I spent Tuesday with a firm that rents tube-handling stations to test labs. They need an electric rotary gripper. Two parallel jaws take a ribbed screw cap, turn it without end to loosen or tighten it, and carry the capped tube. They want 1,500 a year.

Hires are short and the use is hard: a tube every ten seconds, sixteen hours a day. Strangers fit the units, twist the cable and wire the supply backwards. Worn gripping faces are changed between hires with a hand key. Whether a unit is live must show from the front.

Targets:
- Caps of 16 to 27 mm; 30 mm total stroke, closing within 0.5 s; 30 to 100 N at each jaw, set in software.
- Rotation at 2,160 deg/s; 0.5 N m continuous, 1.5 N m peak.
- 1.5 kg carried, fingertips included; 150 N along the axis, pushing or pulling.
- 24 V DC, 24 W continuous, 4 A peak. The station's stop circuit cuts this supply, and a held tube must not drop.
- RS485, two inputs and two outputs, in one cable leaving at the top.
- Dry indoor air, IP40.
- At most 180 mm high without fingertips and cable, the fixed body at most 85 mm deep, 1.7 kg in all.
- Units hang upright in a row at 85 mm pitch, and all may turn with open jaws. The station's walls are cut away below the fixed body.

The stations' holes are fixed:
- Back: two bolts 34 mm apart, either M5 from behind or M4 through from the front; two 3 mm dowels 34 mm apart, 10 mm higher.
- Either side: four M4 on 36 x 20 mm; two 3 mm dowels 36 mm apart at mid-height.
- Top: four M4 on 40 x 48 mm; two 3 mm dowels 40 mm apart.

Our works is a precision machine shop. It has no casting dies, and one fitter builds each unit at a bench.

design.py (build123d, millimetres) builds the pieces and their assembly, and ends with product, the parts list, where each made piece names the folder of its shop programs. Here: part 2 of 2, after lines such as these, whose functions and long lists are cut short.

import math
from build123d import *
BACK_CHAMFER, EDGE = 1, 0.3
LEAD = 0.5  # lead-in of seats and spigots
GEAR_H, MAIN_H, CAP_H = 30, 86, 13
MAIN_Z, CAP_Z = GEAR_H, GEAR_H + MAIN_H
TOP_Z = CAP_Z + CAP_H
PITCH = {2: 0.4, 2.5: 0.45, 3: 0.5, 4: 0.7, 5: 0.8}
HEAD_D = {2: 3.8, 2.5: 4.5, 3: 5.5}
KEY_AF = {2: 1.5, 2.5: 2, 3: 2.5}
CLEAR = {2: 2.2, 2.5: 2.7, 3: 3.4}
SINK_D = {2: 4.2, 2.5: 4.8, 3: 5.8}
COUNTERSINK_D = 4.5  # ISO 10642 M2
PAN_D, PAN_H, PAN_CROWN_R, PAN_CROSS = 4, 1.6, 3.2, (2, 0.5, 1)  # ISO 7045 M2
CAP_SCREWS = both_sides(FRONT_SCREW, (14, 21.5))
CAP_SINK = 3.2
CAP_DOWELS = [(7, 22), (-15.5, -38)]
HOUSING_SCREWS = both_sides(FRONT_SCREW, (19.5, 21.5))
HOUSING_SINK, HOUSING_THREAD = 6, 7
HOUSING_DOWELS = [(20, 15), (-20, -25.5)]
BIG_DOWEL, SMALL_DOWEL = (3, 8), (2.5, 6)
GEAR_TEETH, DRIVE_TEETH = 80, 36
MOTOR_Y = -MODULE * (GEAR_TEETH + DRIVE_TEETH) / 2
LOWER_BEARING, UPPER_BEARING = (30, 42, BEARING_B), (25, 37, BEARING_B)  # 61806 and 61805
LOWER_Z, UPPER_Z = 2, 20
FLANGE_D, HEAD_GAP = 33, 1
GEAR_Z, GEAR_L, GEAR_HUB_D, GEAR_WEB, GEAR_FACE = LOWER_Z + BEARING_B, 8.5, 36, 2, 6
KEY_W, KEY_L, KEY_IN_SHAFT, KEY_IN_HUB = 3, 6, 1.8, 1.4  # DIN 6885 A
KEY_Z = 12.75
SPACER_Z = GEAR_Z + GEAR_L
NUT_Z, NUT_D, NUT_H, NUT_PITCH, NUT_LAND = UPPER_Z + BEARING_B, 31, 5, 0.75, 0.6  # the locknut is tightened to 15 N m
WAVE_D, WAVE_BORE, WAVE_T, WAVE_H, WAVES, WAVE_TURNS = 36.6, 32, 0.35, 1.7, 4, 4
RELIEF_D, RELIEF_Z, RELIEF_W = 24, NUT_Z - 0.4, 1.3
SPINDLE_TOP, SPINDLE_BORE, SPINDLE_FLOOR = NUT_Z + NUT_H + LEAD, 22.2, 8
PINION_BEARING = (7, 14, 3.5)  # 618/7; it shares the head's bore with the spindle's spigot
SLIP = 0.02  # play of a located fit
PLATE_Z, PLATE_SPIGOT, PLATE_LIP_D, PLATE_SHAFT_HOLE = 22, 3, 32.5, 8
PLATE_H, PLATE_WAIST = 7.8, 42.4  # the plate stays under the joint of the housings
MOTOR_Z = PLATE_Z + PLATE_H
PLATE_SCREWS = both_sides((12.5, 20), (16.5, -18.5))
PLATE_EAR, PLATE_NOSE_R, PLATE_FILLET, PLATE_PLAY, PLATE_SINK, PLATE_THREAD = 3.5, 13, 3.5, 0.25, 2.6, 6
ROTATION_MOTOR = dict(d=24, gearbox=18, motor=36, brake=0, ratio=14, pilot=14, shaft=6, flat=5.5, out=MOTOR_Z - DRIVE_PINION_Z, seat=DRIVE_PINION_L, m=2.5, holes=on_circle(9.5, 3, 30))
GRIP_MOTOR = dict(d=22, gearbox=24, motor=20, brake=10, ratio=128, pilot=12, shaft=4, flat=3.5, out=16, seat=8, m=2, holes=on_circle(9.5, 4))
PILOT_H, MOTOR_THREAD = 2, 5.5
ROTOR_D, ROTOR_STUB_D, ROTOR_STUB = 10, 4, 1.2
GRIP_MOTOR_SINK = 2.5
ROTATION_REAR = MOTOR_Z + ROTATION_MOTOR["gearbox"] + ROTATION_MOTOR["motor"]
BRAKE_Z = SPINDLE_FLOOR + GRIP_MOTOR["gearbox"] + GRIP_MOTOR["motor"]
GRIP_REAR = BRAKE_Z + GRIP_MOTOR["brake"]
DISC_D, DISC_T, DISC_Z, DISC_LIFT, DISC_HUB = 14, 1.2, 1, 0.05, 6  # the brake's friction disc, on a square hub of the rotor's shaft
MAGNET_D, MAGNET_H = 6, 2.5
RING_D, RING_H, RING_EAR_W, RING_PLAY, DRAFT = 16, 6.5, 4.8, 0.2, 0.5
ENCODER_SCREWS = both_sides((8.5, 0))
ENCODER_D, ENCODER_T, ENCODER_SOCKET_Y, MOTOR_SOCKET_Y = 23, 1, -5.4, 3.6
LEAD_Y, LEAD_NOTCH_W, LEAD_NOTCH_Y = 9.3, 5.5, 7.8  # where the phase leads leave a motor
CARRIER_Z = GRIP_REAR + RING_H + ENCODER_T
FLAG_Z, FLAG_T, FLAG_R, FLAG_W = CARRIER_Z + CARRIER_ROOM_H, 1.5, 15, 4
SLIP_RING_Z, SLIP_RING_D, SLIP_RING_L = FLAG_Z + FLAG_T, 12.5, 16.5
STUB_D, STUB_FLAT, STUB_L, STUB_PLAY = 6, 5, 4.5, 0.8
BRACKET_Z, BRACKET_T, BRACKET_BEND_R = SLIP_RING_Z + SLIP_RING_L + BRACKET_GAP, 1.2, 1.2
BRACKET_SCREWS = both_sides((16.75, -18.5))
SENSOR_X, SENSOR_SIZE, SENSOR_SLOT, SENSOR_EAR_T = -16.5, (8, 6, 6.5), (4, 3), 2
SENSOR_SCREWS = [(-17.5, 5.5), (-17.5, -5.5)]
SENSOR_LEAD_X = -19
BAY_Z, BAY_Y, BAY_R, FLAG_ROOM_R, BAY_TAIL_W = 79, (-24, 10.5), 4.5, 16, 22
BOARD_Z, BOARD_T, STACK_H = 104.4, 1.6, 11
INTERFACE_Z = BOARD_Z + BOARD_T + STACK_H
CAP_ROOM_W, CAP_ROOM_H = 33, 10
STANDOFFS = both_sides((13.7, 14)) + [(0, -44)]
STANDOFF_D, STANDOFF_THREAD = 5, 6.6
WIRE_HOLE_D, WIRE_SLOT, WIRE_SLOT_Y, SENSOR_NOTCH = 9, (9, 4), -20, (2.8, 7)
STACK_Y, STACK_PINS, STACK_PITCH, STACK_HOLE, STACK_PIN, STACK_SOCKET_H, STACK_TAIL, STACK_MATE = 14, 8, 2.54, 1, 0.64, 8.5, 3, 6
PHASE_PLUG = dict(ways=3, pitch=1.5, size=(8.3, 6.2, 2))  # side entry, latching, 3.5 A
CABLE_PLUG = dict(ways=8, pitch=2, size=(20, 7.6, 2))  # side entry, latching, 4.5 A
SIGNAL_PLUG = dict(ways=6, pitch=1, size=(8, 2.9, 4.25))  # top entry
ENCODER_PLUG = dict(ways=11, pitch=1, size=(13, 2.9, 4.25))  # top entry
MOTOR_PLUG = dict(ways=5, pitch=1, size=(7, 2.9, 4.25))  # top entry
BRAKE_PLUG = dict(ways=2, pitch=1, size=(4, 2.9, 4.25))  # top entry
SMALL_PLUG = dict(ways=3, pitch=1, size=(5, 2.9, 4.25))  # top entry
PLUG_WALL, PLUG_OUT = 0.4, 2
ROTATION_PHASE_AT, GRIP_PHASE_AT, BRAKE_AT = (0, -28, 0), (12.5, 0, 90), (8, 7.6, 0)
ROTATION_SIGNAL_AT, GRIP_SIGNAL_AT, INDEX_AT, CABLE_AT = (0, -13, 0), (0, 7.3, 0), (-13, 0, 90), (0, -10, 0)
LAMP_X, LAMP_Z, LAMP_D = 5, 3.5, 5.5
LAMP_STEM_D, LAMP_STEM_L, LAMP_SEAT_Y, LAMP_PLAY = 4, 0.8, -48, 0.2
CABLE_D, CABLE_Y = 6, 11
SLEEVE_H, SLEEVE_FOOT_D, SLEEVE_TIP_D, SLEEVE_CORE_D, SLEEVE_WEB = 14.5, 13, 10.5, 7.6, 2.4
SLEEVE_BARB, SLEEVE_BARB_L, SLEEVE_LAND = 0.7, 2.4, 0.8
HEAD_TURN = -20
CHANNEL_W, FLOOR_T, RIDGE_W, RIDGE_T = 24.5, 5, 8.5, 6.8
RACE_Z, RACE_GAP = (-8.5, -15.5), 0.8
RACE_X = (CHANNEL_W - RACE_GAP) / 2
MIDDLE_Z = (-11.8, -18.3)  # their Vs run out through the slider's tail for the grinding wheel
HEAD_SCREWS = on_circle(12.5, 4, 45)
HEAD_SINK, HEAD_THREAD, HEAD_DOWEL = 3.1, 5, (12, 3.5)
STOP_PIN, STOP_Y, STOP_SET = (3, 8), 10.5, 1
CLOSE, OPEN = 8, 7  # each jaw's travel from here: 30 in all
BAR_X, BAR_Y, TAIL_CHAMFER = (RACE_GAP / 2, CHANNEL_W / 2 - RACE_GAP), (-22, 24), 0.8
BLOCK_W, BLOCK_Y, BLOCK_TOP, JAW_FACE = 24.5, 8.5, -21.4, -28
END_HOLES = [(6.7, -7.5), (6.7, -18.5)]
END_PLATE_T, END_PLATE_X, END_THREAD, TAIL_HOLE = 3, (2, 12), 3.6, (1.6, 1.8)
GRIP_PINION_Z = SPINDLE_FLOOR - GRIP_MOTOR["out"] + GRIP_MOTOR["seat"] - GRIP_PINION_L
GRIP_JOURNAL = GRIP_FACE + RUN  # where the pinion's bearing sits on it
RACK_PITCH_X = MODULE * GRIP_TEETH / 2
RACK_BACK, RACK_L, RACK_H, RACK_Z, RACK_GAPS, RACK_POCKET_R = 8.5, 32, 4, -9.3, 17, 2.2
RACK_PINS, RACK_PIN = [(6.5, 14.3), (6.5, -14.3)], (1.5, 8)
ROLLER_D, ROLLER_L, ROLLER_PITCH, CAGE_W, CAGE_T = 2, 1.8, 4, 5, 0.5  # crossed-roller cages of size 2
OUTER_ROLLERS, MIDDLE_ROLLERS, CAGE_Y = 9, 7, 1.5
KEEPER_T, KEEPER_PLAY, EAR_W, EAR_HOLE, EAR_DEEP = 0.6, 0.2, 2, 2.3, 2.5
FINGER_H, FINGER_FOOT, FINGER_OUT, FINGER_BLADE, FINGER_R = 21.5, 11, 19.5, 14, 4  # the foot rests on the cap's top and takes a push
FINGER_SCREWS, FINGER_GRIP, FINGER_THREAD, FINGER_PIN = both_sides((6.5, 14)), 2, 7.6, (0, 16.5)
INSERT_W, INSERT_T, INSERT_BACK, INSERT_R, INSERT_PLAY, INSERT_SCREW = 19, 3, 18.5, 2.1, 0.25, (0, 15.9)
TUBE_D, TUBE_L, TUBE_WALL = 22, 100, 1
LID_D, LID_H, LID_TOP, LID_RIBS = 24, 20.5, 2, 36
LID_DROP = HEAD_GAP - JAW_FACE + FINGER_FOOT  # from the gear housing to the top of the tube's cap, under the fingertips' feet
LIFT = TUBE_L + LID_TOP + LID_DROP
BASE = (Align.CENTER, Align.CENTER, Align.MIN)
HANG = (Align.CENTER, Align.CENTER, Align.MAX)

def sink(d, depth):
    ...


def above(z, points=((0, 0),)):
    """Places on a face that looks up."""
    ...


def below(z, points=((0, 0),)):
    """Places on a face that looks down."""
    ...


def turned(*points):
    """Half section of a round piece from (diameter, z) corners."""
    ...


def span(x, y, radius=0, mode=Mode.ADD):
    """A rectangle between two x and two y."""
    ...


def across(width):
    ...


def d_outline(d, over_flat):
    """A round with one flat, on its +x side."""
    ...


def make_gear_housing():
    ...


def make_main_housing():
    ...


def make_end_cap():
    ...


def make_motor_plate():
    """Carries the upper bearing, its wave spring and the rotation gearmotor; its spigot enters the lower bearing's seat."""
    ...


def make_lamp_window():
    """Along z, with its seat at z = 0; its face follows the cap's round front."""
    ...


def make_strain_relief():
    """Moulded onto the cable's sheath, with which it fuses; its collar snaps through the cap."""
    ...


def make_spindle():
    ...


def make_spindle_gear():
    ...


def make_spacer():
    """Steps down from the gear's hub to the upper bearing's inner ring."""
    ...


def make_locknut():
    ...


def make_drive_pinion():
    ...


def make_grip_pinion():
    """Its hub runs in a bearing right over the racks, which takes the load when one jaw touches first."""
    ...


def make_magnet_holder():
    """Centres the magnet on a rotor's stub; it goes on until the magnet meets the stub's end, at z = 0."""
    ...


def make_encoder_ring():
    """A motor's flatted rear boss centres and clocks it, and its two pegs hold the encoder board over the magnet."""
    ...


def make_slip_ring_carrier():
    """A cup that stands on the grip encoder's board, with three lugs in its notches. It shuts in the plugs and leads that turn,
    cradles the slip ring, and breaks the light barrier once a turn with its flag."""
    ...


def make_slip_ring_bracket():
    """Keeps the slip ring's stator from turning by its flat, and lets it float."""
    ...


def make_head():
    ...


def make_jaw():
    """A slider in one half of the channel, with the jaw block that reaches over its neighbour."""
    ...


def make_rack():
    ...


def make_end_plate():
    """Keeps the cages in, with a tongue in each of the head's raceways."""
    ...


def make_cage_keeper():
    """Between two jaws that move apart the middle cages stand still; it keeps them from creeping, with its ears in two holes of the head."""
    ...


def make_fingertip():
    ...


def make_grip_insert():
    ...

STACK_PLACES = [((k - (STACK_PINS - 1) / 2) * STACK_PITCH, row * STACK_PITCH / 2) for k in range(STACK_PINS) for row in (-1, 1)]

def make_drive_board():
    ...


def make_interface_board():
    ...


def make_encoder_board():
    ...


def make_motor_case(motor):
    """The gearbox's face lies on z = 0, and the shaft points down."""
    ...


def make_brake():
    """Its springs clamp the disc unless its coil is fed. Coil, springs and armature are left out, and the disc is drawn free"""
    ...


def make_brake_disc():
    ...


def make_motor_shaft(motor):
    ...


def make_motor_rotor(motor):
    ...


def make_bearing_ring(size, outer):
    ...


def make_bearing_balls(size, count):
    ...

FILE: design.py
def make_wave_spring():
    """Coiled from flat wire; at its working height, with its lower crests on z = 0. Each turn climbs onto the next in its last half wave."""
    pitch, climb = WAVE_T + SLIP, 180 // WAVES
    wave = WAVE_H - WAVE_T - (WAVE_TURNS - 1) * pitch

    def on_rim(d, angle):
        turn, rest = divmod(angle, 360)
        a, rise = math.radians(angle), wave + (pitch if rest > 360 - climb else 0)
        return d / 2 * math.cos(a), d / 2 * math.sin(a), turn * pitch + rise * math.cos(WAVES * a / 2) ** 2

    rims = [Edge.make_spline([on_rim(d, angle) for angle in range(0, 360 * WAVE_TURNS - climb + 1, 5)]) for d in (WAVE_BORE, WAVE_D)]
    with BuildPart() as spring:
        extrude(Face.make_surface_from_curves(*rims), amount=WAVE_T, dir=(0, 0, 1))
    return spring.part


def make_roller_cage(count):
    """Along y; the strip closes round each roller, and holds it at its slant."""
    roller = Pos(0, 0, -ROLLER_L / 2) * make_pin(ROLLER_D, ROLLER_L)
    with BuildPart() as cage:
        Box(CAGE_T, count * ROLLER_PITCH, CAGE_W)
        with Locations(*[Location((0, ROLLER_PITCH * (k - (count - 1) / 2), 0), (0, 45 * (-1) ** k, 0)) for k in range(count)]):
            add(roller)
    return cage.part


def make_slip_ring_rotor():
    """The capsule, which turns with the head; its leads leave the closed lower end."""
    with BuildPart() as rotor:
        Cylinder(SLIP_RING_D / 2, SLIP_RING_L, align=BASE)
        chamfer(rotor.edges().filter_by(GeomType.CIRCLE), EDGE)
        with above(SLIP_RING_L):
            sink(STUB_D + 2 * SLIP, SLIP_RING_L - 2)
    return rotor.part


def make_slip_ring_stator():
    """The capsule's core, which stands still; its leads leave the flatted stub."""
    with BuildPart() as stator:
        extrude(Plane.XY.offset(SLIP_RING_L) * d_outline(STUB_D, STUB_FLAT), amount=STUB_L)
        chamfer(stator.edges().group_by(Axis.Z)[-1], LEAD)
        with above(SLIP_RING_L):
            Cylinder(STUB_D / 2, SLIP_RING_L - 2.05, align=HANG)
    return stator.part


def make_light_barrier():
    """Its slot opens toward +x."""
    length, width, height = SENSOR_SIZE
    with BuildPart() as sensor:
        with BuildSketch():
            with Locations((SENSOR_SCREWS[0][0] - SENSOR_X, 0)):
                SlotCenterToCenter(2 * SENSOR_SCREWS[0][1], SINK_D[2], rotation=90)
        extrude(amount=SENSOR_EAR_T)
        Box(length, width, height, align=BASE)
        with Locations((length / 2, 0, FLAG_Z + FLAG_T / 2 - BAY_Z)):
            Box(2 * SENSOR_SLOT[0], width, SENSOR_SLOT[1], mode=Mode.SUBTRACT)
        with above(SENSOR_EAR_T, [(x - SENSOR_X, y) for x, y in SENSOR_SCREWS]):
            sink(CLEAR[2], SENSOR_EAR_T)
    return sensor.part


def plug_shape(kind, grip=0):
    """The plug as it sits in its socket, with one corner keyed. Flat sockets open toward +y, the others upward."""
    width, length, height = kind["size"]
    width -= grip
    with BuildPart() as plug:
        if height < length:
            with BuildSketch(Plane.XZ.offset(length / 2 - 2 * PLUG_WALL)) as section:
                span(across(width - 2 * PLUG_WALL), (PLUG_WALL, height - PLUG_WALL))
                chamfer(section.vertices().group_by(Axis.Y)[-1].sort_by(Axis.X)[0], PLUG_WALL)
            extrude(amount=-(length - 2 * PLUG_WALL + PLUG_OUT))
        else:
            with BuildSketch(Plane.XY.offset(2 * PLUG_WALL)) as section:
                Rectangle(width - 2 * PLUG_WALL, length - 2 * PLUG_WALL)
                chamfer(section.vertices().group_by(Axis.Y)[-1].sort_by(Axis.X)[0], PLUG_WALL)
            extrude(amount=height - 2 * PLUG_WALL + PLUG_OUT)
    return plug.part


def make_socket(kind):
    plug = plug_shape(kind, 2 * SLIP)
    with BuildPart() as socket:
        Box(*kind["size"], align=BASE)
        add(plug, mode=Mode.SUBTRACT)
    return socket.part


def make_stack_socket():
    with BuildPart() as socket:
        Box(STACK_PINS * STACK_PITCH, 2 * STACK_PITCH, STACK_SOCKET_H, align=BASE)
        with above(0, STACK_PLACES):
            Box(STACK_PIN, STACK_PIN, STACK_TAIL, align=HANG)
        with above(STACK_SOCKET_H, STACK_PLACES):
            Box(STACK_PIN, STACK_PIN, STACK_MATE + LEAD, align=HANG, mode=Mode.SUBTRACT)
    return socket.part


def make_stack_header():
    """Hangs under its board."""
    bar = STACK_H - STACK_SOCKET_H
    with BuildPart() as header:
        Box(STACK_PINS * STACK_PITCH, 2 * STACK_PITCH, bar, align=HANG)
        with above(STACK_TAIL, STACK_PLACES):
            Box(STACK_PIN, STACK_PIN, STACK_TAIL + bar + STACK_MATE, align=HANG)
    return header.part


def make_sleeve(d, bore, length):
    with BuildPart() as sleeve:
        Cylinder(d / 2, length, align=BASE)
        with above(length):
            sink(bore, length)
    return sleeve.part


def make_pin(d, length):
    with BuildPart() as pin:
        Cylinder(d / 2, length, align=BASE)
        chamfer(pin.edges().filter_by(GeomType.CIRCLE), 0.2)
    return pin.part


def make_key():
    with BuildPart() as key:
        with BuildSketch(Plane.YZ):
            SlotOverall(KEY_L, KEY_W, rotation=90)
        extrude(amount=KEY_W)
    return key.part


def make_screw(m, length):
    with BuildPart() as screw:
        Cylinder(HEAD_D[m] / 2, m, align=BASE)
        chamfer(screw.edges().sort_by(Axis.Z)[-1], m / 10)
        Cylinder(m / 2, length, align=HANG)
        chamfer(screw.edges().sort_by(Axis.Z)[0], m / 10)
        with BuildSketch(Plane.XY.offset(m)):
            RegularPolygon(KEY_AF[m] / 2, 6, major_radius=False)
        extrude(amount=-0.55 * m, mode=Mode.SUBTRACT)
    return screw.part


def make_pan_screw(m, length):
    with BuildPart() as screw:
        Cylinder(PAN_D / 2, PAN_H, align=BASE)
        with above(PAN_H):
            Sphere(PAN_CROWN_R, align=HANG, mode=Mode.INTERSECT)
            with PolarLocations(0, 2, angular_range=180):
                Box(*PAN_CROSS, align=HANG, mode=Mode.SUBTRACT)
        Cylinder(m / 2, length, align=HANG)
        chamfer(screw.edges().sort_by(Axis.Z)[0], m / 10)
    return screw.part


def make_countersunk_screw(m, length):
    with BuildPart() as screw:
        revolve(turned((0, 0), (0, -length), (m, -length), (m, (m - COUNTERSINK_D) / 2), (COUNTERSINK_D, 0)), Axis.Z)
        with BuildSketch():
            RegularPolygon(0.65, 6, major_radius=False)
        extrude(amount=-0.9, mode=Mode.SUBTRACT)
    return screw.part


def make_tube():
    with BuildPart() as tube:
        Cylinder(TUBE_D / 2, TUBE_L, align=BASE)
        with above(TUBE_L):
            sink(TUBE_D - 2 * TUBE_WALL, TUBE_L - TUBE_WALL)
    return tube.part


def make_tube_cap():
    with BuildPart() as lid:
        with BuildSketch():
            Circle(LID_D / 2)
            with PolarLocations(LID_D / 2 + 0.3, LID_RIBS):
                Circle(0.5, mode=Mode.SUBTRACT)
        extrude(amount=-LID_H)
        with below(-LID_H):
            sink(TUBE_D, LID_H - LID_TOP)
    return lid.part


if __name__ == "__main__":
    # ---- Frames of the assembly
    body = Pos(0, 0, LIFT)
    spindle = body * Rot(0, 0, HEAD_TURN)
    head = spindle * Pos(0, 0, -HEAD_GAP)
    jaws = [head * Rot(0, 0, 180), head]  # front, rear
    fingers = [jaw * Pos(0, 0, JAW_FACE) for jaw in jaws]
    rotation_motor = body * Pos(0, MOTOR_Y, MOTOR_Z)
    rotation_shaft = rotation_motor * Rot(0, 0, 90 + 180 / DRIVE_TEETH - (90 + HEAD_TURN) * GEAR_TEETH / DRIVE_TEETH)
    grip_motor = spindle * Pos(0, 0, SPINDLE_FLOOR)
    grip_brake = spindle * Pos(0, 0, BRAKE_Z)
    rears = [body * Pos(0, MOTOR_Y, ROTATION_REAR), spindle * Pos(0, 0, GRIP_REAR)]
    encoders = [rear * Pos(0, 0, RING_H) for rear in rears]
    over = Rot(180, 0, 0)
    grip_pinion = spindle * Pos(0, 0, GRIP_PINION_Z)
    pinion_bearing = grip_pinion * Pos(0, 0, GRIP_JOURNAL)

    def on_board(z, place):
        return body * Pos(place[0], place[1], z + BOARD_T) * Rot(0, 0, place[2])

    phase_sockets = [on_board(BOARD_Z, at) for at in (ROTATION_PHASE_AT, GRIP_PHASE_AT)]
    signal_sockets = [on_board(BOARD_Z, at) for at in (ROTATION_SIGNAL_AT, GRIP_SIGNAL_AT)]
    encoder_sockets = [board * Pos(0, ENCODER_SOCKET_Y, ENCODER_T) for board in encoders]
    motor_socket = encoders[1] * Pos(0, MOTOR_SOCKET_Y, ENCODER_T)
    index_socket, brake_socket, cable_socket = on_board(BOARD_Z, INDEX_AT), on_board(BOARD_Z, BRAKE_AT), on_board(INTERFACE_Z, CABLE_AT)

    def copies(piece, frames, points=((0, 0),), z=0, turn=Location()):
        return [frame * Pos(x, y, z) * turn * piece for frame in frames for x, y in points]

    assembly = Compound(children=[
        body * make_gear_housing(),  # Gear housing-1
        body * Pos(0, 0, MAIN_Z) * make_main_housing(),  # Main housing-1
        body * Pos(0, 0, CAP_Z) * make_end_cap(),  # End cap-1
        body * Pos(0, 0, PLATE_Z) * make_motor_plate(),  # Motor plate-1
        *copies(make_screw(3, 30), [body], HOUSING_SCREWS, HOUSING_SINK, over),  # Housing screw
        *copies(make_screw(3, 16), [body], CAP_SCREWS, TOP_Z - CAP_SINK),  # Cap screw
        *copies(make_screw(2.5, 10), [body], PLATE_SCREWS, MOTOR_Z - PLATE_SINK),  # Plate screw
        *copies(make_pin(*BIG_DOWEL), [body], HOUSING_DOWELS, GEAR_H - BIG_DOWEL[1] / 2 - LEAD),  # Housing dowel
        *copies(make_pin(*SMALL_DOWEL), [body], CAP_DOWELS, CAP_Z - SMALL_DOWEL[1] / 2 - LEAD),  # Cap dowel
        *[body * Pos(side * LAMP_X, LAMP_SEAT_Y, CAP_Z + LAMP_Z) * Rot(90, 0, 90 - 90 * side) * make_lamp_window() for side in (1, -1)],  # Lamp window
        body * Pos(0, CABLE_Y, TOP_Z) * make_strain_relief(),  # Strain relief-1
        rotation_motor * make_motor_case(ROTATION_MOTOR),  # Rotation motor-1
        rotation_shaft * make_motor_shaft(ROTATION_MOTOR),  # Rotation shaft-1
        rotation_motor * make_motor_rotor(ROTATION_MOTOR),  # Rotation rotor-1
        *copies(make_screw(2.5, 10), [rotation_motor], ROTATION_MOTOR["holes"], PLATE_SINK - PLATE_H, over),  # Rotation motor screw
        rotation_shaft * Pos(0, 0, -ROTATION_MOTOR["out"]) * make_drive_pinion(),  # Drive pinion-1
        spindle * make_spindle(),  # Spindle-1
        body * Pos(0, 0, LOWER_Z) * make_bearing_ring(LOWER_BEARING, True),  # Lower outer ring-1
        spindle * Pos(0, 0, LOWER_Z) * make_bearing_ring(LOWER_BEARING, False),  # Lower inner ring-1
        spindle * Pos(0, 0, LOWER_Z) * make_bearing_balls(LOWER_BEARING, 22),  # Lower balls-1
        body * Pos(0, 0, UPPER_Z) * make_bearing_ring(UPPER_BEARING, True),  # Upper outer ring-1
        spindle * Pos(0, 0, UPPER_Z) * make_bearing_ring(UPPER_BEARING, False),  # Upper inner ring-1
        spindle * Pos(0, 0, UPPER_Z) * make_bearing_balls(UPPER_BEARING, 18),  # Upper balls-1
        spindle * Pos(LOWER_BEARING[0] / 2 - KEY_IN_SHAFT, 0, KEY_Z) * make_key(),  # Key-1
        spindle * Pos(0, 0, GEAR_Z) * make_spindle_gear(),  # Spindle gear-1
        spindle * Pos(0, 0, SPACER_Z) * make_spacer(),  # Spacer-1
        spindle * Pos(0, 0, NUT_Z) * make_locknut(),  # Locknut-1
        body * Pos(0, 0, NUT_Z) * make_wave_spring(),  # Wave spring-1
        grip_motor * make_motor_case(GRIP_MOTOR),  # Grip motor-1
        grip_motor * make_motor_shaft(GRIP_MOTOR),  # Grip shaft-1
        grip_motor * make_motor_rotor(GRIP_MOTOR),  # Grip rotor-1
        grip_brake * make_brake(),  # Grip brake-1
        grip_brake * Pos(0, 0, DISC_Z) * make_brake_disc(),  # Brake disc-1
        *copies(make_screw(2, 10), [head], GRIP_MOTOR["holes"], GRIP_MOTOR_SINK, over),  # Grip motor screw
        grip_pinion * make_grip_pinion(),  # Grip pinion-1
        pinion_bearing * make_bearing_ring(PINION_BEARING, True),  # Pinion outer ring-1
        pinion_bearing * make_bearing_ring(PINION_BEARING, False),  # Pinion inner ring-1
        pinion_bearing * make_bearing_balls(PINION_BEARING, 11),  # Pinion balls-1
        head * make_head(),  # Head-1
        head * Pos(*HEAD_DOWEL, LEAD - SMALL_DOWEL[1] / 2) * make_pin(*SMALL_DOWEL),  # Head dowel-1
        *copies(make_screw(3, 6), [head], HEAD_SCREWS, HEAD_SINK - FLOOR_T, over),  # Head screw
        *copies(make_sleeve(STOP_PIN[0], 1.8, STOP_PIN[1]), jaws, [(0, STOP_Y)], -STOP_SET - STOP_PIN[1]),  # Stop pin
        *copies(make_jaw(), jaws),  # Jaw
        *copies(make_rack(), jaws, z=RACK_Z),  # Rack
        *copies(make_sleeve(RACK_PIN[0], 0.9, RACK_PIN[1]), jaws, RACK_PINS, RACK_Z + RACK_H - RACK_PIN[1]),  # Rack pin
        *[jaw * Pos(RACE_X, CAGE_Y, z) * turn * make_roller_cage(OUTER_ROLLERS) for jaw in jaws for z, turn in zip(RACE_Z, (Location(), over))],  # Roller cage
        *[head * Pos(0, 0, z) * turn * make_roller_cage(MIDDLE_ROLLERS) for z, turn in zip(MIDDLE_Z, (Location(), over))],  # Middle cage
        head * Pos(-KEEPER_T / 2, 0, 0) * Plane.YZ.location * make_cage_keeper(),  # Cage keeper-1
        *copies(make_end_plate(), jaws, [(0, BAR_Y[1] + END_PLATE_T)], turn=Rot(90, 0, 0)),  # End plate
        *[jaw * Pos(x, BAR_Y[1] + END_PLATE_T, z) * Rot(-90, 0, 0) * make_pan_screw(2, 6) for jaw in jaws for x, z in END_HOLES],  # End plate screw
        *copies(make_fingertip(), fingers),  # Fingertip
        *copies(make_pin(*SMALL_DOWEL), fingers, [FINGER_PIN], LEAD - SMALL_DOWEL[1] / 2),  # Finger dowel
        *copies(make_screw(3, 6), fingers, FINGER_SCREWS, -FINGER_GRIP, over),  # Finger screw
        *copies(make_grip_insert(), fingers, z=-FINGER_H),  # Grip insert
        *copies(make_countersunk_screw(2, 8), fingers, [INSERT_SCREW], -FINGER_H, over),  # Insert screw
        *copies(make_pin(MAGNET_D, MAGNET_H), rears, z=ROTOR_STUB),  # Encoder magnet
        *copies(make_magnet_holder(), rears, z=ROTOR_STUB),  # Magnet holder
        *copies(make_encoder_ring(), rears),  # Encoder ring
        *copies(make_encoder_board(), encoders),  # Encoder board
        *copies(make_screw(2, 12), encoders[:1], ENCODER_SCREWS, ENCODER_T),  # Encoder screw
        spindle * Pos(0, 0, CARRIER_Z) * make_slip_ring_carrier(),  # Slip ring carrier-1

        *copies(make_screw(2, 25), [spindle], ENCODER_SCREWS, SLIP_RING_Z),  # Carrier screw
        body * Pos(SENSOR_X, 0, BAY_Z) * make_light_barrier(),  # Light barrier-1
        *copies(make_screw(2, 6), [body], SENSOR_SCREWS, BAY_Z + SENSOR_EAR_T),  # Barrier screw
        body * Pos(0, 0, BAY_Z) * make_slip_ring_bracket(),  # Slip ring bracket-1
        *copies(make_screw(2, 6), [body], BRACKET_SCREWS, BAY_Z + BRACKET_T),  # Bracket screw
        body * Pos(0, 0, SLIP_RING_Z) * make_slip_ring_stator(),  # Slip ring stator-1
        spindle * Pos(0, 0, SLIP_RING_Z) * make_slip_ring_rotor(),  # Slip ring rotor-1
        body * Pos(0, 0, BOARD_Z) * make_drive_board(),  # Drive board-1
        body * Pos(0, 0, INTERFACE_Z) * make_interface_board(),  # Interface board-1
        *copies(make_sleeve(STANDOFF_D, CLEAR[2.5], STACK_H), [body], STANDOFFS, BOARD_Z + BOARD_T),  # Standoff
        *copies(make_screw(2.5, 20), [body], STANDOFFS, INTERFACE_Z + BOARD_T),  # Board screw
        body * Pos(0, STACK_Y, BOARD_Z + BOARD_T) * make_stack_socket(),  # Stack socket-1
        body * Pos(0, STACK_Y, INTERFACE_Z) * make_stack_header(),  # Stack header-1
        *copies(make_socket(PHASE_PLUG), phase_sockets),  # Phase socket
        *copies(plug_shape(PHASE_PLUG), phase_sockets),  # Phase plug
        *copies(make_socket(SIGNAL_PLUG), signal_sockets),  # Signal socket
        *copies(plug_shape(SIGNAL_PLUG), signal_sockets),  # Signal plug
        *copies(make_socket(ENCODER_PLUG), encoder_sockets),  # Encoder socket
        *copies(plug_shape(ENCODER_PLUG), encoder_sockets),  # Encoder plug
        motor_socket * make_socket(MOTOR_PLUG),  # Motor socket-1
        motor_socket * plug_shape(MOTOR_PLUG),  # Motor plug-1
        brake_socket * make_socket(BRAKE_PLUG),  # Brake socket-1
        brake_socket * plug_shape(BRAKE_PLUG),  # Brake plug-1
        index_socket * make_socket(SMALL_PLUG),  # Index socket-1
        index_socket * plug_shape(SMALL_PLUG),  # Index plug-1
        cable_socket * make_socket(CABLE_PLUG),  # Cable socket-1
        cable_socket * plug_shape(CABLE_PLUG),  # Cable plug-1
        Rot(0, 0, HEAD_TURN) * make_tube(),  # Sample tube-1
        spindle * Pos(0, 0, -LID_DROP) * make_tube_cap(),  # Tube cap-1
    ])

    # ---- The product
    UP, DOWN = [0, 0, 1], [0, 0, -1]

    def point(frame, *at):
        return list((frame * Pos(*at)).position)

    def way(frame, *along):
        return list((frame * Pos(*along)).position - frame.position)

    def named(piece, *numbers):
        return [f"{piece}-{n}" for n in numbers]

    def every(piece, count):
        return named(piece, *range(1, count + 1))

    def made(name, material, finish, threads=None, **more):
        return {name: {"folder": name.lower().replace(" ", "_"), "material": material, "finish": finish, **({"threads": threads} if threads else {}), **more}}

    def bought(name, what, material, finish, grams, **more):
        return {name: {"bought": what, "material": material, "finish": finish, "grams": grams, **more}}

    def thread(m, start, end, male=False, pitch=None):
        return {"male": male, "d": m, "pitch": pitch or PITCH[m], "from": list(start), "to": list(end)}

    def encoder_threads(rear):
        return [thread(2, (x, y, rear), (x, y, rear - MOTOR_THREAD)) for x, y in ENCODER_SCREWS]

    def gearmotor(name, what, motor, grams):
        threads = [thread(motor["m"], (x, y, 0), (x, y, MOTOR_THREAD)) for x, y in motor["holes"]]
        if not motor["brake"]:
            threads += encoder_threads(motor["gearbox"] + motor["motor"])
        return bought(f"{name} motor", what, "steel and copper", "steel", grams[0], threads=threads) | bought(f"{name} shaft", what, "hardened steel", "ground steel", grams[1]) | bought(f"{name} rotor", what, "steel and neodymium", "steel", grams[2])

    def bearing(name, what, grams):
        return bought(f"{name} outer ring", what, "bearing steel", "ground steel", grams[0]) | bought(f"{name} inner ring", what, "bearing steel", "ground steel", grams[1]) | bought(f"{name} balls", what, "steel balls in a brass cage", "brass", grams[2])

    def connector(name, what, grams):
        return bought(f"{name} socket", f"board socket, {what}", "nylon with tinned contacts", "ivory plastic", grams) | bought(f"{name} plug", f"crimp plug, {what}", "nylon with tinned contacts", "white plastic", grams)

    def cable(d, finish, *through):
        """through: (body, frame, point, direction), in that frame."""
        return {"d": d, "finish": finish, "through": [[on, point(frame, *at), way(frame, *along)] for on, frame, at, along in through]}

    def flat_mouth(on, socket, kind, pin):
        _, length, height = kind["size"]
        return on, socket, ((pin - (kind["ways"] - 1) / 2) * kind["pitch"], length / 2 + PLUG_OUT, height / 2), (0, -1, 0)

    def top_mouth(on, socket, along, x=0):
        return on, socket, (x, 0, SIGNAL_PLUG["size"][2] + PLUG_OUT), along

    BLACK = "#1c1c1e anodised aluminium"
    GRIP_UNIT = "brushless planetary gear motor 22 mm, 24 V 14 W, 128:1, 1.1 N m at 90 rpm, with spring-applied holding brake 0.02 N m, 24 V 2 W"
    PHASES = ("red plastic", "yellow plastic", "blue plastic")
    COIL = ("white plastic", "black plastic")
    # In the order of the motor plug's ways: diameter, colour, and the height at which the lead leaves brake or motor
    GRIP_LEADS = [(0.7, COIL[0], GRIP_REAR), *[(0.9, colour, BRAKE_Z) for colour in PHASES], (0.7, COIL[1], GRIP_REAR)]
    CORES = ("brown plastic", "blue plastic", "green plastic", "yellow plastic", "white plastic", "grey plastic", "pink plastic", "red plastic")
    PLUG_TOP = BOARD_Z + BOARD_T + SIGNAL_PLUG["size"][2] + PLUG_OUT
    RING_TOP = SLIP_RING_Z + SLIP_RING_L + STUB_L
    LOOP_R = (LEAD_Y - MOTOR_SOCKET_Y) / 2
    LOOP_Z = SIGNAL_PLUG["size"][2] + PLUG_OUT
    SPUR = GEAR_TEETH / DRIVE_TEETH
    MM_A_DEGREE = math.radians(RACK_PITCH_X)
    jaw_ways = [way(jaw, 0, 1, 0) for jaw in jaws]
    cages = [(1, "upper front cage", 0), (2, "lower front cage", 0), (3, "upper rear cage", 1), (4, "lower rear cage", 1)]  # copy, body, jaw
    middle_cages = [(1, "upper middle cage"), (2, "lower middle cage")]

    def jaw_body(k):
        return named("Jaw", k) + named("Rack", k) + named("End plate", k) + named("Fingertip", k) + named("Finger dowel", k) + named("Grip insert", k) + named("Insert screw", k) \
            + [n for piece in ("Rack pin", "End plate screw", "Finger screw") for n in named(piece, 2 * k - 1, 2 * k)]

    def put(names, source=UP, travel=20):
        return {"put": names if isinstance(names, list) else [names], "from": source, "travel": travel}

    def encoder_group(k, *more):
        return {"group": f"encoder {k}", "steps": [{"put": named("Encoder board", k)}, put(named("Encoder socket", k) + list(more))]}

    def magnet_group(k):
        return {"group": f"magnet {k}", "steps": [{"put": named("Magnet holder", k)}, put(named("Encoder magnet", k))]}

    product = {
        "name": "Electric rotary gripper, 100 N, 30 mm stroke",
        "yearly": 1500,
        "pieces": {
            **made("Main housing", "aluminium 6063-T6", "#8393a5 anodised aluminium"),
            **made("Gear housing", "aluminium 6061-T6", BLACK),
            **made("End cap", "aluminium 6061-T6", BLACK),
            **made("Motor plate", "aluminium 6061-T6", "aluminium"),
            **made("Lamp window", "PC", "#e6f7ea plastic"),
            **made("Strain relief", "TPU", "black rubber"),
            **made("Spindle", "alloy steel 42CrMo4", "blackened steel", [thread(UPPER_BEARING[0], (0, 0, SPINDLE_TOP), (0, 0, RELIEF_Z + RELIEF_W), True, NUT_PITCH)]),
            **made("Spindle gear", "alloy steel 42CrMo4", "steel"),
            **made("Spacer", "steel C45", "steel"),
            **made("Locknut", "steel C45", "blackened steel", [thread(UPPER_BEARING[0], (0, 0, 0), (0, 0, NUT_H), False, NUT_PITCH)]),
            **made("Drive pinion", "case-hardening steel 16MnCr5", "steel"),
            **made("Grip pinion", "case-hardening steel 16MnCr5", "steel"),
            **made("Head", "case-hardening steel 16MnCr5", "blackened steel"),
            **made("Jaw", "case-hardening steel 16MnCr5", "blackened steel"),
            **made("Rack", "case-hardening steel 16MnCr5", "blackened steel"),
            **made("End plate", "mild steel S235", "blackened steel"),
            **made("Cage keeper", "phosphor bronze", "bronze"),
            **made("Fingertip", "aluminium 6061-T6", BLACK),
            **made("Grip insert", "stainless steel 420", "stainless steel"),
            **made("Encoder ring", "PBT-GF30", "black plastic"),
            **made("Magnet holder", "brass C360", "brass"),
            **made("Slip ring carrier", "PBT-GF30", "black plastic"),
            **made("Slip ring bracket", "stainless steel 304", "stainless steel"),
            **made("Drive board", "FR4", "green plastic"),
            **made("Interface board", "FR4", "green plastic"),
            **made("Encoder board", "FR4", "green plastic"),
            **gearmotor("Rotation", "slotless brushless planetary gear motor 24 mm, 24 V 24 W, 14:1, 0.24 N m at 800 rpm, 0.72 N m peak", ROTATION_MOTOR, (122, 6, 22)),
            **gearmotor("Grip", GRIP_UNIT, GRIP_MOTOR, (88, 3, 12)),
            **bought("Grip brake", GRIP_UNIT, "steel and copper", "blackened steel", 24, threads=encoder_threads(GRIP_MOTOR["brake"])),
            **bought("Brake disc", GRIP_UNIT, "steel with friction linings", "steel", 0.8),
            # Both spindle bearings are greased and shielded; the shields are left out
            **bearing("Lower", "thin section bearing 30 x 42 x 7, radial, 2.9 kN", (12, 10.2, 2.8)),
            **bearing("Upper", "thin section bearing 25 x 37 x 7, radial, 2.6 kN", (10.5, 8.7, 2.3)),
            **bearing("Pinion", "deep groove ball bearing 618/7, 7 x 14 x 3.5, open, 0.5 kN", (1.1, 0.7, 0.3)),
            **bought("Wave spring", "nested wave spring for bearing 61805, 36.6 x 32, 4 turns of 0.35, free 3.4, 260 N at 1.7", "spring steel", "bright steel", 2.6, flexible=True),
            **bought("Slip ring stator", "capsule slip ring 12.5 mm, no flange, 12 circuits, 2 A, 600 rpm, with leads", "plastic with gold contacts", "black plastic", 3),
            **bought("Slip ring rotor", "capsule slip ring 12.5 mm, no flange, 12 circuits, 2 A, 600 rpm, with leads", "plastic with gold contacts", "black plastic", 5),
            **bought("Light barrier", "slotted optical sensor, 3 mm slot, 3.3 V, with lead", "plastic", "black plastic", 1.5),
            **bought("Encoder magnet", "diametric disc magnet 6 x 2.5, neodymium", "neodymium", "nickel", 0.5),
            **bought("Key", "parallel key DIN6885 A 3 x 3 x 6, steel C45", "steel C45", "steel", 0.4),
            **bought("Rack pin", "spring pin 1.5 x 8", "spring steel", "oiled spring steel", 0.07),
            **bought("Stop pin", "spring pin 3 x 8", "spring steel", "oiled spring steel", 0.3),
            **bought("Standoff", "spacer sleeve 5 x 2.7 x 11, brass", "brass", "brass", 1.3),
            **bought("Stack socket", "board-to-board socket strip, 16 ways, 2.54 mm pitch, 3 A", "pbt with gold-flashed contacts", "black plastic", 0.7),
            **bought("Stack header", "board-to-board pin strip, 16 ways, 2.54 mm pitch, 3 A", "pbt with gold-flashed pins", "black plastic", 1),
            **connector("Phase", "3 ways, 1.5 mm pitch, side entry, 3.5 A", 0.15),
            **connector("Signal", "6 ways, 1 mm pitch, top entry, 1 A", 0.1),
            **connector("Encoder", "11 ways, 1 mm pitch, top entry, 1 A", 0.15),
            **connector("Motor", "5 ways, 1 mm pitch, top entry, 1 A", 0.1),
            **connector("Brake", "2 ways, 1 mm pitch, top entry, 1 A", 0.1),
            **connector("Index", "3 ways, 1 mm pitch, top entry, 1 A", 0.1),
            **connector("Cable", "8 ways, 2 mm pitch, side entry, 4.5 A", 0.4),
            **bought("Sample tube", "sample tube 22 x 100", "polystyrene", "clear", 7, prop=True),
            **bought("Tube cap", "ribbed cap for a sample tube 22", "polypropylene", "#d01820 plastic", 2, prop=True),
            # The rollers are snapped into their cages as sold. The last two cages to go in are picked from roller grades 1 micron apart,
            # by the gauged width of their raceways, so that they take up the play of all six rows
            **bought("Roller cage", "crossed-roller cage, size 2, 9 retained rollers 2 x 1.8 at 4 pitch, 36 x 5 x 0.5", "bearing steel rollers in an acetal strip", "ground steel", 0.5),
            **bought("Middle cage", "crossed-roller cage, size 2, 7 retained rollers 2 x 1.8 at 4 pitch, 28 x 5 x 0.5", "bearing steel rollers in an acetal strip", "ground steel", 0.4),
            "Housing dowel": {"bought": "ISO2338 3x8"},
            "Cap dowel": {"bought": "ISO2338 2.5x6"},
            "Head dowel": {"bought": "ISO2338 2.5x6"},
            "Finger dowel": {"bought": "ISO2338 2.5x6"},
            "Housing screw": {"bought": "ISO4762 M3x30"},
            "Cap screw": {"bought": "ISO4762 M3x16", "finish": "blackened steel"},
            "Plate screw": {"bought": "ISO4762 M2.5x10"},
            "Rotation motor screw": {"bought": "ISO4762 M2.5x10"},
            "Grip motor screw": {"bought": "ISO4762 M2x10"},
            "Head screw": {"bought": "ISO4762 M3x6"},
            "End plate screw": {"bought": "ISO7045 M2x6", "finish": "stainless steel"},
            "Finger screw": {"bought": "ISO4762 M3x6", "finish": "blackened steel"},
            "Insert screw": {"bought": "ISO10642 M2x8"},
            "Encoder screw": {"bought": "ISO4762 M2x12"},
            "Carrier screw": {"bought": "ISO4762 M2x25"},
            "Barrier screw": {"bought": "ISO4762 M2x6"},
            "Bracket screw": {"bought": "ISO4762 M2x6"},
            "Board screw": {"bought": "ISO4762 M2.5x20"},
        },
        "bodies": {
            "body": ["Gear housing-1"],
            "head": ["Spindle-1", "Lower inner ring-1", "Lower balls-1", "Upper inner ring-1", "Upper balls-1", "Key-1", "Spindle gear-1", "Spacer-1", "Locknut-1",
                     "Grip motor-1", "Grip brake-1", *every("Grip motor screw", 4), "Head-1", "Head dowel-1", *every("Head screw", 4), *every("Stop pin", 2), "Pinion outer ring-1",
                     "Cage keeper-1", "Encoder ring-2", "Encoder board-2", "Encoder socket-2", "Encoder plug-2", "Motor socket-1", "Motor plug-1",
                     "Slip ring carrier-1", *every("Carrier screw", 2), "Slip ring rotor-1"],
            "drive pinion": ["Rotation shaft-1", "Drive pinion-1"],
            "rotation rotor": ["Rotation rotor-1", "Magnet holder-1", "Encoder magnet-1"],
            "grip pinion": ["Grip shaft-1", "Grip pinion-1", "Pinion inner ring-1", "Pinion balls-1"],
            "grip rotor": ["Grip rotor-1", "Brake disc-1", "Magnet holder-2", "Encoder magnet-2"],
            "front jaw": jaw_body(1),
            "rear jaw": jaw_body(2),
            **{name: named("Roller cage", n) for n, name, _ in cages},
            **{name: named("Middle cage", n) for n, name in middle_cages},
            "tube": ["Sample tube-1", "Tube cap-1"],
        },
        "joins": [
            *[[dowel, "Gear housing-1", "press"] for dowel in every("Housing dowel", 2)],
            *[[dowel, "Main housing-1", "press"] for dowel in every("Cap dowel", 2)],
            ["Head dowel-1", "Spindle-1", "press"],
            *[[pin, "Head-1", "press"] for pin in every("Stop pin", 2)],
            *[[f"Finger dowel-{k}", f"Jaw-{k}", "press"] for k in (1, 2)],
            *[[f"Rack pin-{n}", f"{piece}-{(n + 1) // 2}", "press"] for n in (1, 2, 3, 4) for piece in ("Rack", "Jaw")],
            ["Drive pinion-1", "Rotation shaft-1", "glue"],
            ["Grip pinion-1", "Grip shaft-1", "glue"],
            ["Pinion inner ring-1", "Grip pinion-1", "press"],
            *[[f"Encoder magnet-{k}", f"Magnet holder-{k}", "glue"] for k in (1, 2)],
            ["Magnet holder-1", "Rotation rotor-1", "glue"],
            ["Magnet holder-2", "Grip rotor-1", "glue"],
            ["Slip ring rotor-1", "Slip ring carrier-1", "glue"],
            *[[window, "End cap-1", "glue"] for window in every("Lamp window", 2)],
            ["Strain relief-1", "End cap-1", "snap"],
            *[[f"Encoder socket-{k}", f"Encoder board-{k}", "solder"] for k in (1, 2)],
            ["Motor socket-1", "Encoder board-2", "solder"],
            *[[socket, "Drive board-1", "solder"] for socket in ["Stack socket-1", "Index socket-1", "Brake socket-1", *every("Phase socket", 2), *every("Signal socket", 2)]],
            *[[socket, "Interface board-1", "solder"] for socket in ("Stack header-1", "Cable socket-1")],
            *[[f"{kind} plug-{k}", f"{kind} socket-{k}", "press"] for kind, count in (("Phase", 2), ("Signal", 2), ("Encoder", 2), ("Motor", 1), ("Brake", 1), ("Index", 1), ("Cable", 1)) for k in range(1, count + 1)],
            ["Tube cap-1", "Sample tube-1", "press"],
        ],
        "joints": [
            {"name": "rotation", "type": "hinge", "on": "body", "moves": "head", "at": point(body, 0, 0, LOWER_Z), "axis": UP},
            {"name": "drive pinion", "type": "hinge", "on": "body", "moves": "drive pinion", "at": point(rotation_motor, 0, 0, 0), "axis": UP},
            {"name": "rotation rotor", "type": "hinge", "on": "body", "moves": "rotation rotor", "at": point(rears[0], 0, 0, 0), "axis": UP},
            {"name": "grip", "type": "slide", "on": "head", "moves": "front jaw", "at": point(jaws[0], RACE_X, 0, RACE_Z[0]), "axis": jaw_ways[0], "range": [-CLOSE, OPEN]},
            {"name": "rear jaw", "type": "slide", "on": "head", "moves": "rear jaw", "at": point(jaws[1], RACE_X, 0, RACE_Z[0]), "axis": jaw_ways[1], "range": [-CLOSE, OPEN]},
            {"name": "grip pinion", "type": "hinge", "on": "head", "moves": "grip pinion", "at": point(grip_motor, 0, 0, 0), "axis": UP},
            {"name": "grip rotor", "type": "hinge", "on": "head", "moves": "grip rotor", "at": point(rears[1], 0, 0, 0), "axis": UP},
            *[{"name": name, "type": "slide", "on": "head", "moves": name, "at": point(jaws[k], RACE_X, 0, RACE_Z[(n - 1) % 2]), "axis": jaw_ways[k], "range": [-CLOSE / 2, OPEN / 2]}
              for n, name, k in cages],
            # The middle cages roll between two jaws that move equally, and so only float in their keeper
            *[{"name": name, "type": "slide", "on": "head", "moves": name, "at": point(head, 0, 0, z), "axis": jaw_ways[1], "range": [-KEEPER_PLAY, KEEPER_PLAY]}
              for (_, name), z in zip(middle_cages, MIDDLE_Z)],
            # The tube turns with the head only while the jaws grip it, and else stands in its rack
            {"name": "tube", "type": "slide", "on": "head", "moves": "tube", "at": [0, 0, TUBE_L], "axis": DOWN, "range": [0, 20], "loose": True},
        ],
        "stops": [
            {"joint": "grip", "at": -CLOSE, "between": ["Jaw-1", "Stop pin-1"]},
            {"joint": "grip", "at": OPEN, "between": ["Jaw-1", "Stop pin-2"]},
        ],
        "couples": [
            {"follows": "drive pinion", "drive": "rotation", "ratio": -SPUR, "between": ["Drive pinion-1", "Spindle gear-1"]},
            {"follows": "rotation rotor", "drive": "drive pinion", "ratio": ROTATION_MOTOR["ratio"], "between": ["Rotation rotor-1", "Rotation shaft-1"], "unit": True},
            {"follows": "grip pinion", "drive": "grip", "ratio": 1 / MM_A_DEGREE, "between": ["Grip pinion-1", "Rack-1"]},
            {"follows": "rear jaw", "drive": "grip pinion", "ratio": MM_A_DEGREE, "between": ["Rack-2", "Grip pinion-1"]},
            {"follows": "grip rotor", "drive": "grip pinion", "ratio": GRIP_MOTOR["ratio"], "between": ["Grip rotor-1", "Grip shaft-1"], "unit": True},
            *[{"follows": name, "drive": ("grip", "rear jaw")[k], "ratio": 0.5, "between": [f"Roller cage-{n}", f"Jaw-{k + 1}"], "friction": True} for n, name, k in cages],
        ],
        "drives": [
            {"joint": "rotation", "by": ["Rotation motor-1", "Rotation rotor-1"], "rated": 0.5, "peak": 1.5, "speed": 2160, "brake": False},
            {"joint": "grip", "by": ["Grip motor-1", "Grip rotor-1"], "rated": 100, "peak": 100, "speed": 43, "brake": True},  # at each jaw
        ],
        "tools": [{"on": "Head-1", "at": point(head, 0, 0, JAW_FACE - FINGER_H + INSERT_T / 2), "payload_kg": 1.5}],
        # Supply rails
        #   24 V, 1 A rated and 4 A peak, from the machine's supply through the 8-core cable to the interface board: a slow 4 A fuse,
        #     a transistor that blocks a reversed supply, and a clamp that holds surges under 34 V.
        #     The machine's stop circuit cuts this rail, and the grip's brake keeps the jaws shut; the gripper has no stop button or fan of its own.
        #     It reaches the drive board by three pins of the stack header.
        #   3.3 V, 0.6 A, from a step-down converter on each of the two boards.
        # Loads and sensors
        #   Rotation motor, 17.5 mN m/A and 2.1 ohm: 1.2 A rated (3 W of heat; 23 V at full speed) and 3.5 A peak.
        #     Driver U2 (8 A), three leads to socket J2.
        #   Grip motor, 17 mN m/A and 3.5 ohm: 0.72 A while it holds 100 N (1.8 W of heat; 21 V at full speed).
        #     Driver U3 (8 A), socket J3, three circuits of the slip ring, and the two sockets of its encoder board.
        #   Grip brake, spring-applied: 24 V and 0.083 A lift it while the jaws move. It is set again, with the motor still pressing,
        #     as soon as they stand, and whenever the rail falls under 20 V.
        #     Low-side switch Q1 with a zener clamp, socket J7, two circuits of the slip ring, and the same two sockets.
        #   Rotation encoder: 3.3 V and SPI on a six-way flat lead to socket J4.
        #   Grip encoder: 3.3 V and SPI from socket J5, six circuits of the slip ring.
        #   Index light barrier: 3.3 V, three-way flat lead to socket J6.
        #   RS485, two clamped inputs and two outputs that are proof against shorts and coils: the cable's other six cores, to the interface board.
        # The slip ring's eleven turning leads end in one plug, and their 20 mm to spare fold up inside the carrier. Each fixed lead has as much,
        # so that its board lifts out; all are drawn by their shortest way
        "cables": [
            cable(CABLE_D, "black rubber", ("body", body, (0, CABLE_Y, CAP_Z + CAP_ROOM_H - SLEEVE_BARB_L), UP), ("body", body, (0, CABLE_Y, TOP_Z + SLEEVE_H + 5), UP),
                  ("body", body, (0, CABLE_Y + 29, TOP_Z + 48), (0, 1, 0.05)), ("body", body, (0, CABLE_Y + 108, TOP_Z + 49), (0, 1, 0))),
            *[cable(1, colour, ("body", body, ((pin - 3.5) * 0.6, CABLE_Y, CAP_Z + CAP_ROOM_H - SLEEVE_BARB_L), DOWN),
                    ("body", body, ((pin - 3.5) * 0.9, CABLE_Y - 4, INTERFACE_Z + BOARD_T + 1.1), ((pin - 3.5) * 0.12, -1, -0.05)), flat_mouth("body", cable_socket, CABLE_PLUG, pin))
              for pin, colour in enumerate(CORES)],
            *[cable(0.9, colour, ("body", rears[0], ((pin - 1) * 1.5, LEAD_Y, 0), UP), ("body", body, ((pin - 1) * 1.5, MOTOR_Y + LEAD_Y, BOARD_Z - 1), UP),
                    flat_mouth("body", phase_sockets[0], PHASE_PLUG, pin)) for pin, colour in enumerate(PHASES)],
            cable(0.7, "grey plastic", top_mouth("body", encoder_sockets[0], UP, 2.5), ("body", body, (2.8, MOTOR_Y, BOARD_Z - 3.3), (0.15, 1, 0)), ("body", body, (3.1, WIRE_SLOT_Y - 3.5, BOARD_Z - 3.3), (0, 1, 0)),
                  ("body", body, (3.1, WIRE_SLOT_Y, BOARD_Z + 0.2), UP),
                  ("body", body, (2, WIRE_SLOT_Y, PLUG_TOP - 1), UP), ("body", body, (1, WIRE_SLOT_Y + 3.5, PLUG_TOP + 3), (-0.25, 1, 0)), top_mouth("body", signal_sockets[0], DOWN)),
            *[cable(0.9, colour, ("body", body, (1.2, (pin - 1) * 1.5, RING_TOP), UP), ("body", body, (4.5, (pin - 1) * 1.5, BOARD_Z + BOARD_T + 1), (1, 0, 0)),
                    flat_mouth("body", phase_sockets[1], PHASE_PLUG, pin)) for pin, colour in enumerate(PHASES)],
            cable(0.7, "grey plastic", ("body", body, (0, 1, RING_TOP), UP), ("body", body, (0, 1, PLUG_TOP), UP), ("body", body, (0, 4.15, PLUG_TOP + 3.1), (0, 1, 0)), top_mouth("body", signal_sockets[1], DOWN)),
            *[cable(0.7, colour, ("body", body, (-pin, -1, RING_TOP), UP), ("body", body, (-pin, -1, PLUG_TOP - 1), UP),
                    ("body", body, (BRAKE_AT[0] / 2 - pin, BRAKE_AT[1] / 2 - 0.5, PLUG_TOP + 3.5), (1, 1, 0)), top_mouth("body", brake_socket, DOWN, 0.5 - pin)) for pin, colour in enumerate(COIL)],
            *[cable(d, colour, ("head", spindle, (2 - pin, LEAD_Y, z), UP), ("head", motor_socket, (2 - pin, 2 * LOOP_R, LOOP_Z), UP),
                    ("head", motor_socket, (2 - pin, LOOP_R, LOOP_Z + LOOP_R), (0, -1, 0)), top_mouth("head", motor_socket, DOWN, 2 - pin)) for pin, (d, colour, z) in enumerate(GRIP_LEADS)],
            *[cable(d, colour, ("head", spindle, (1 - pin, -2.6, SLIP_RING_Z), DOWN), top_mouth("head", encoder_sockets[1], DOWN, -pin - 1)) for pin, (d, colour, _) in enumerate(GRIP_LEADS)],
            cable(0.7, "grey plastic", ("head", spindle, (2.5, -2.6, SLIP_RING_Z), DOWN), top_mouth("head", encoder_sockets[1], DOWN, 2.5)),
            cable(0.7, "grey plastic", ("body", body, (SENSOR_LEAD_X, 0, BAY_Z + SENSOR_SIZE[2]), UP), ("body", body, (SENSOR_LEAD_X, 0, PLUG_TOP), UP),
                  ("body", body, (SENSOR_LEAD_X + 3, 0, PLUG_TOP + 3), (1, 0, 0)), top_mouth("body", index_socket, DOWN)),
        ],
        "order": [
            {"put": ["Gear housing-1"]},
            put(every("Housing dowel", 2)),
            {"group": "spindle", "steps": [
                {"put": ["Spindle-1"]},
                put("Head dowel-1", DOWN),
                put(["Lower outer ring-1", "Lower inner ring-1", "Lower balls-1"], UP, 40),
                put("Key-1", way(spindle, 1, 0, 0), 10),
                put("Spindle gear-1", UP, 35),
                put("Spacer-1", UP, 25),
                put(["Upper outer ring-1", "Upper inner ring-1", "Upper balls-1"]),
                put("Locknut-1"),
                put(["Grip motor-1", "Grip shaft-1", "Grip rotor-1", "Grip brake-1", "Brake disc-1"], UP, 55),
                put(every("Grip motor screw", 4), DOWN),
                {"group": "grip pinion", "steps": [{"put": ["Grip pinion-1"]}, put(["Pinion outer ring-1", "Pinion inner ring-1", "Pinion balls-1"])]},
                put("@grip pinion", DOWN),
                magnet_group(2),
                put("@magnet 2"),
                put("Encoder ring-2"),
                encoder_group(2, "Motor socket-1"),
                put("@encoder 2"),
                # The slip ring's plug is passed endwise through the carrier first, and plugged in with the carrier held 20 mm over the board
                put(["Motor plug-1", "Encoder plug-2"]),
                {"group": "slip ring", "steps": [{"put": ["Slip ring carrier-1"]}, put(["Slip ring stator-1", "Slip ring rotor-1"])]},
                put("@slip ring"),
                put(every("Carrier screw", 2), UP, 45)]},
            put("@spindle", UP, 55),
            put("Wave spring-1", UP, 80),
            {"group": "rotation drive", "steps": [
                {"put": ["Motor plate-1"]},
                put(["Rotation motor-1", "Rotation shaft-1", "Rotation rotor-1"], UP, 30),
                put(every("Rotation motor screw", 3), DOWN),
                put("Drive pinion-1", DOWN),
                magnet_group(1),
                put("@magnet 1"),
                put("Encoder ring-1"),
                encoder_group(1),
                put("@encoder 1"),
                put(every("Encoder screw", 2)),
                put("Encoder plug-1")]},
            put("@rotation drive", UP, 95),
            put(every("Plate screw", 4), UP, 80),
            put("Main housing-1", UP, 80),  # the flag points to the rotation motor, and passes between the housing's two bores
            put(every("Housing screw", 4), DOWN, 50),
            put(every("Cap dowel", 2)),
            {"group": "head", "steps": [{"put": ["Head-1"]}, put(every("Stop pin", 2), DOWN, 25)]},
            put("@head", DOWN, 25),
            put(every("Head screw", 4), DOWN, 30),
            *[{"group": f"jaw {k}", "steps": [{"put": named("Jaw", k)}, put(named("Rack", k)), put(named("Rack pin", 2 * k - 1, 2 * k)), put(named("Finger dowel", k), DOWN)]} for k in (1, 2)],
            # A bench supply lifts the brake while the racks are meshed
            {"group": "jaws", "steps": [{"put": ["@jaw 1"]}, put(every("Middle cage", 2), way(head, 1, 0, 0)), put("Cage keeper-1", way(head, 1, 0, 0)), put("@jaw 2", way(head, 1, 0, 0), 30)]},
            put("@jaws", DOWN, 30),
            *[put(names, along, travel) for k, along in zip((1, 2), jaw_ways)
              for names, travel in ((named("Roller cage", 2 * k - 1, 2 * k), 70), (named("End plate", k), 30), (named("End plate screw", 2 * k - 1, 2 * k), 30))],
            put("Light barrier-1", UP, 50),
            put(every("Barrier screw", 2), UP, 50),
            put("Slip ring bracket-1", UP, 50),
            put(every("Bracket screw", 2), UP, 55),
            {"group": "drive board", "steps": [{"put": ["Drive board-1"]}, put(["Stack socket-1", "Index socket-1", "Brake socket-1", *every("Phase socket", 2), *every("Signal socket", 2)])]},
            put("@drive board", UP, 25),
            *[{"put": named("Phase plug", k), "path": [way(socket, 0, 7, 0), [0, 0, 20]]} for k, socket in zip((1, 2), phase_sockets)],
            put(["Index plug-1", "Brake plug-1", *every("Signal plug", 2)]),
            put(every("Standoff", 3), UP, 30),
            {"group": "interface board", "steps": [{"put": ["Interface board-1"]}, put("Stack header-1", DOWN), put("Cable socket-1")]},
            put("@interface board"),
            put(every("Board screw", 3), UP, 30),
            # The crimped cores are threaded through the cap before they are latched into this plug, and the cap hangs on the cable from here on
            {"put": ["Cable plug-1"], "path": [[0, 8.5, 0], [0, 0, 20]]},
            {"group": "cap", "steps": [{"put": ["End cap-1"]}, put(every("Lamp window", 2), [0, -1, 0], 10), put("Strain relief-1")]},
            put("@cap"),
            put(every("Cap screw", 4), UP, 40),
            put(every("Fingertip", 2), DOWN),
            put(every("Finger screw", 4), DOWN, 35),
            put(every("Grip insert", 2), DOWN),
            put(every("Insert screw", 2), DOWN),
            # The tube is brought in with the jaws open
            {"group": "tube", "steps": [{"put": ["Sample tube-1"]}, put("Tube cap-1", UP, 25)]},
            put("@tube", DOWN),
        ],
        "show": [
            {"move": {"grip": OPEN}, "seconds": 0.7},
            {"move": {"grip": 0}, "seconds": 0.7},
            {"move": {"rotation": 720}, "seconds": 2},
            {"move": {"rotation": 0}, "seconds": 1.4},
            {"move": {"grip": OPEN}, "seconds": 0.6},
            {"move": {"grip": 0}, "seconds": 0.6},
        ],
        "stands": False,
        "mounted": ["Main housing-1"],
        "spec": {
            "grams": 1500, "volts": 24, "watts": 24, "ip": 40,
            "loads": [{"on": "Head-1", "newtons": 150, "way": DOWN}, {"joint": "rotation", "newton_metres": 1.5},
                      *[{"on": f"Grip insert-{k}", "newtons": 100, "way": along} for k, along in zip((1, 2), jaw_ways)]],
        },
    }
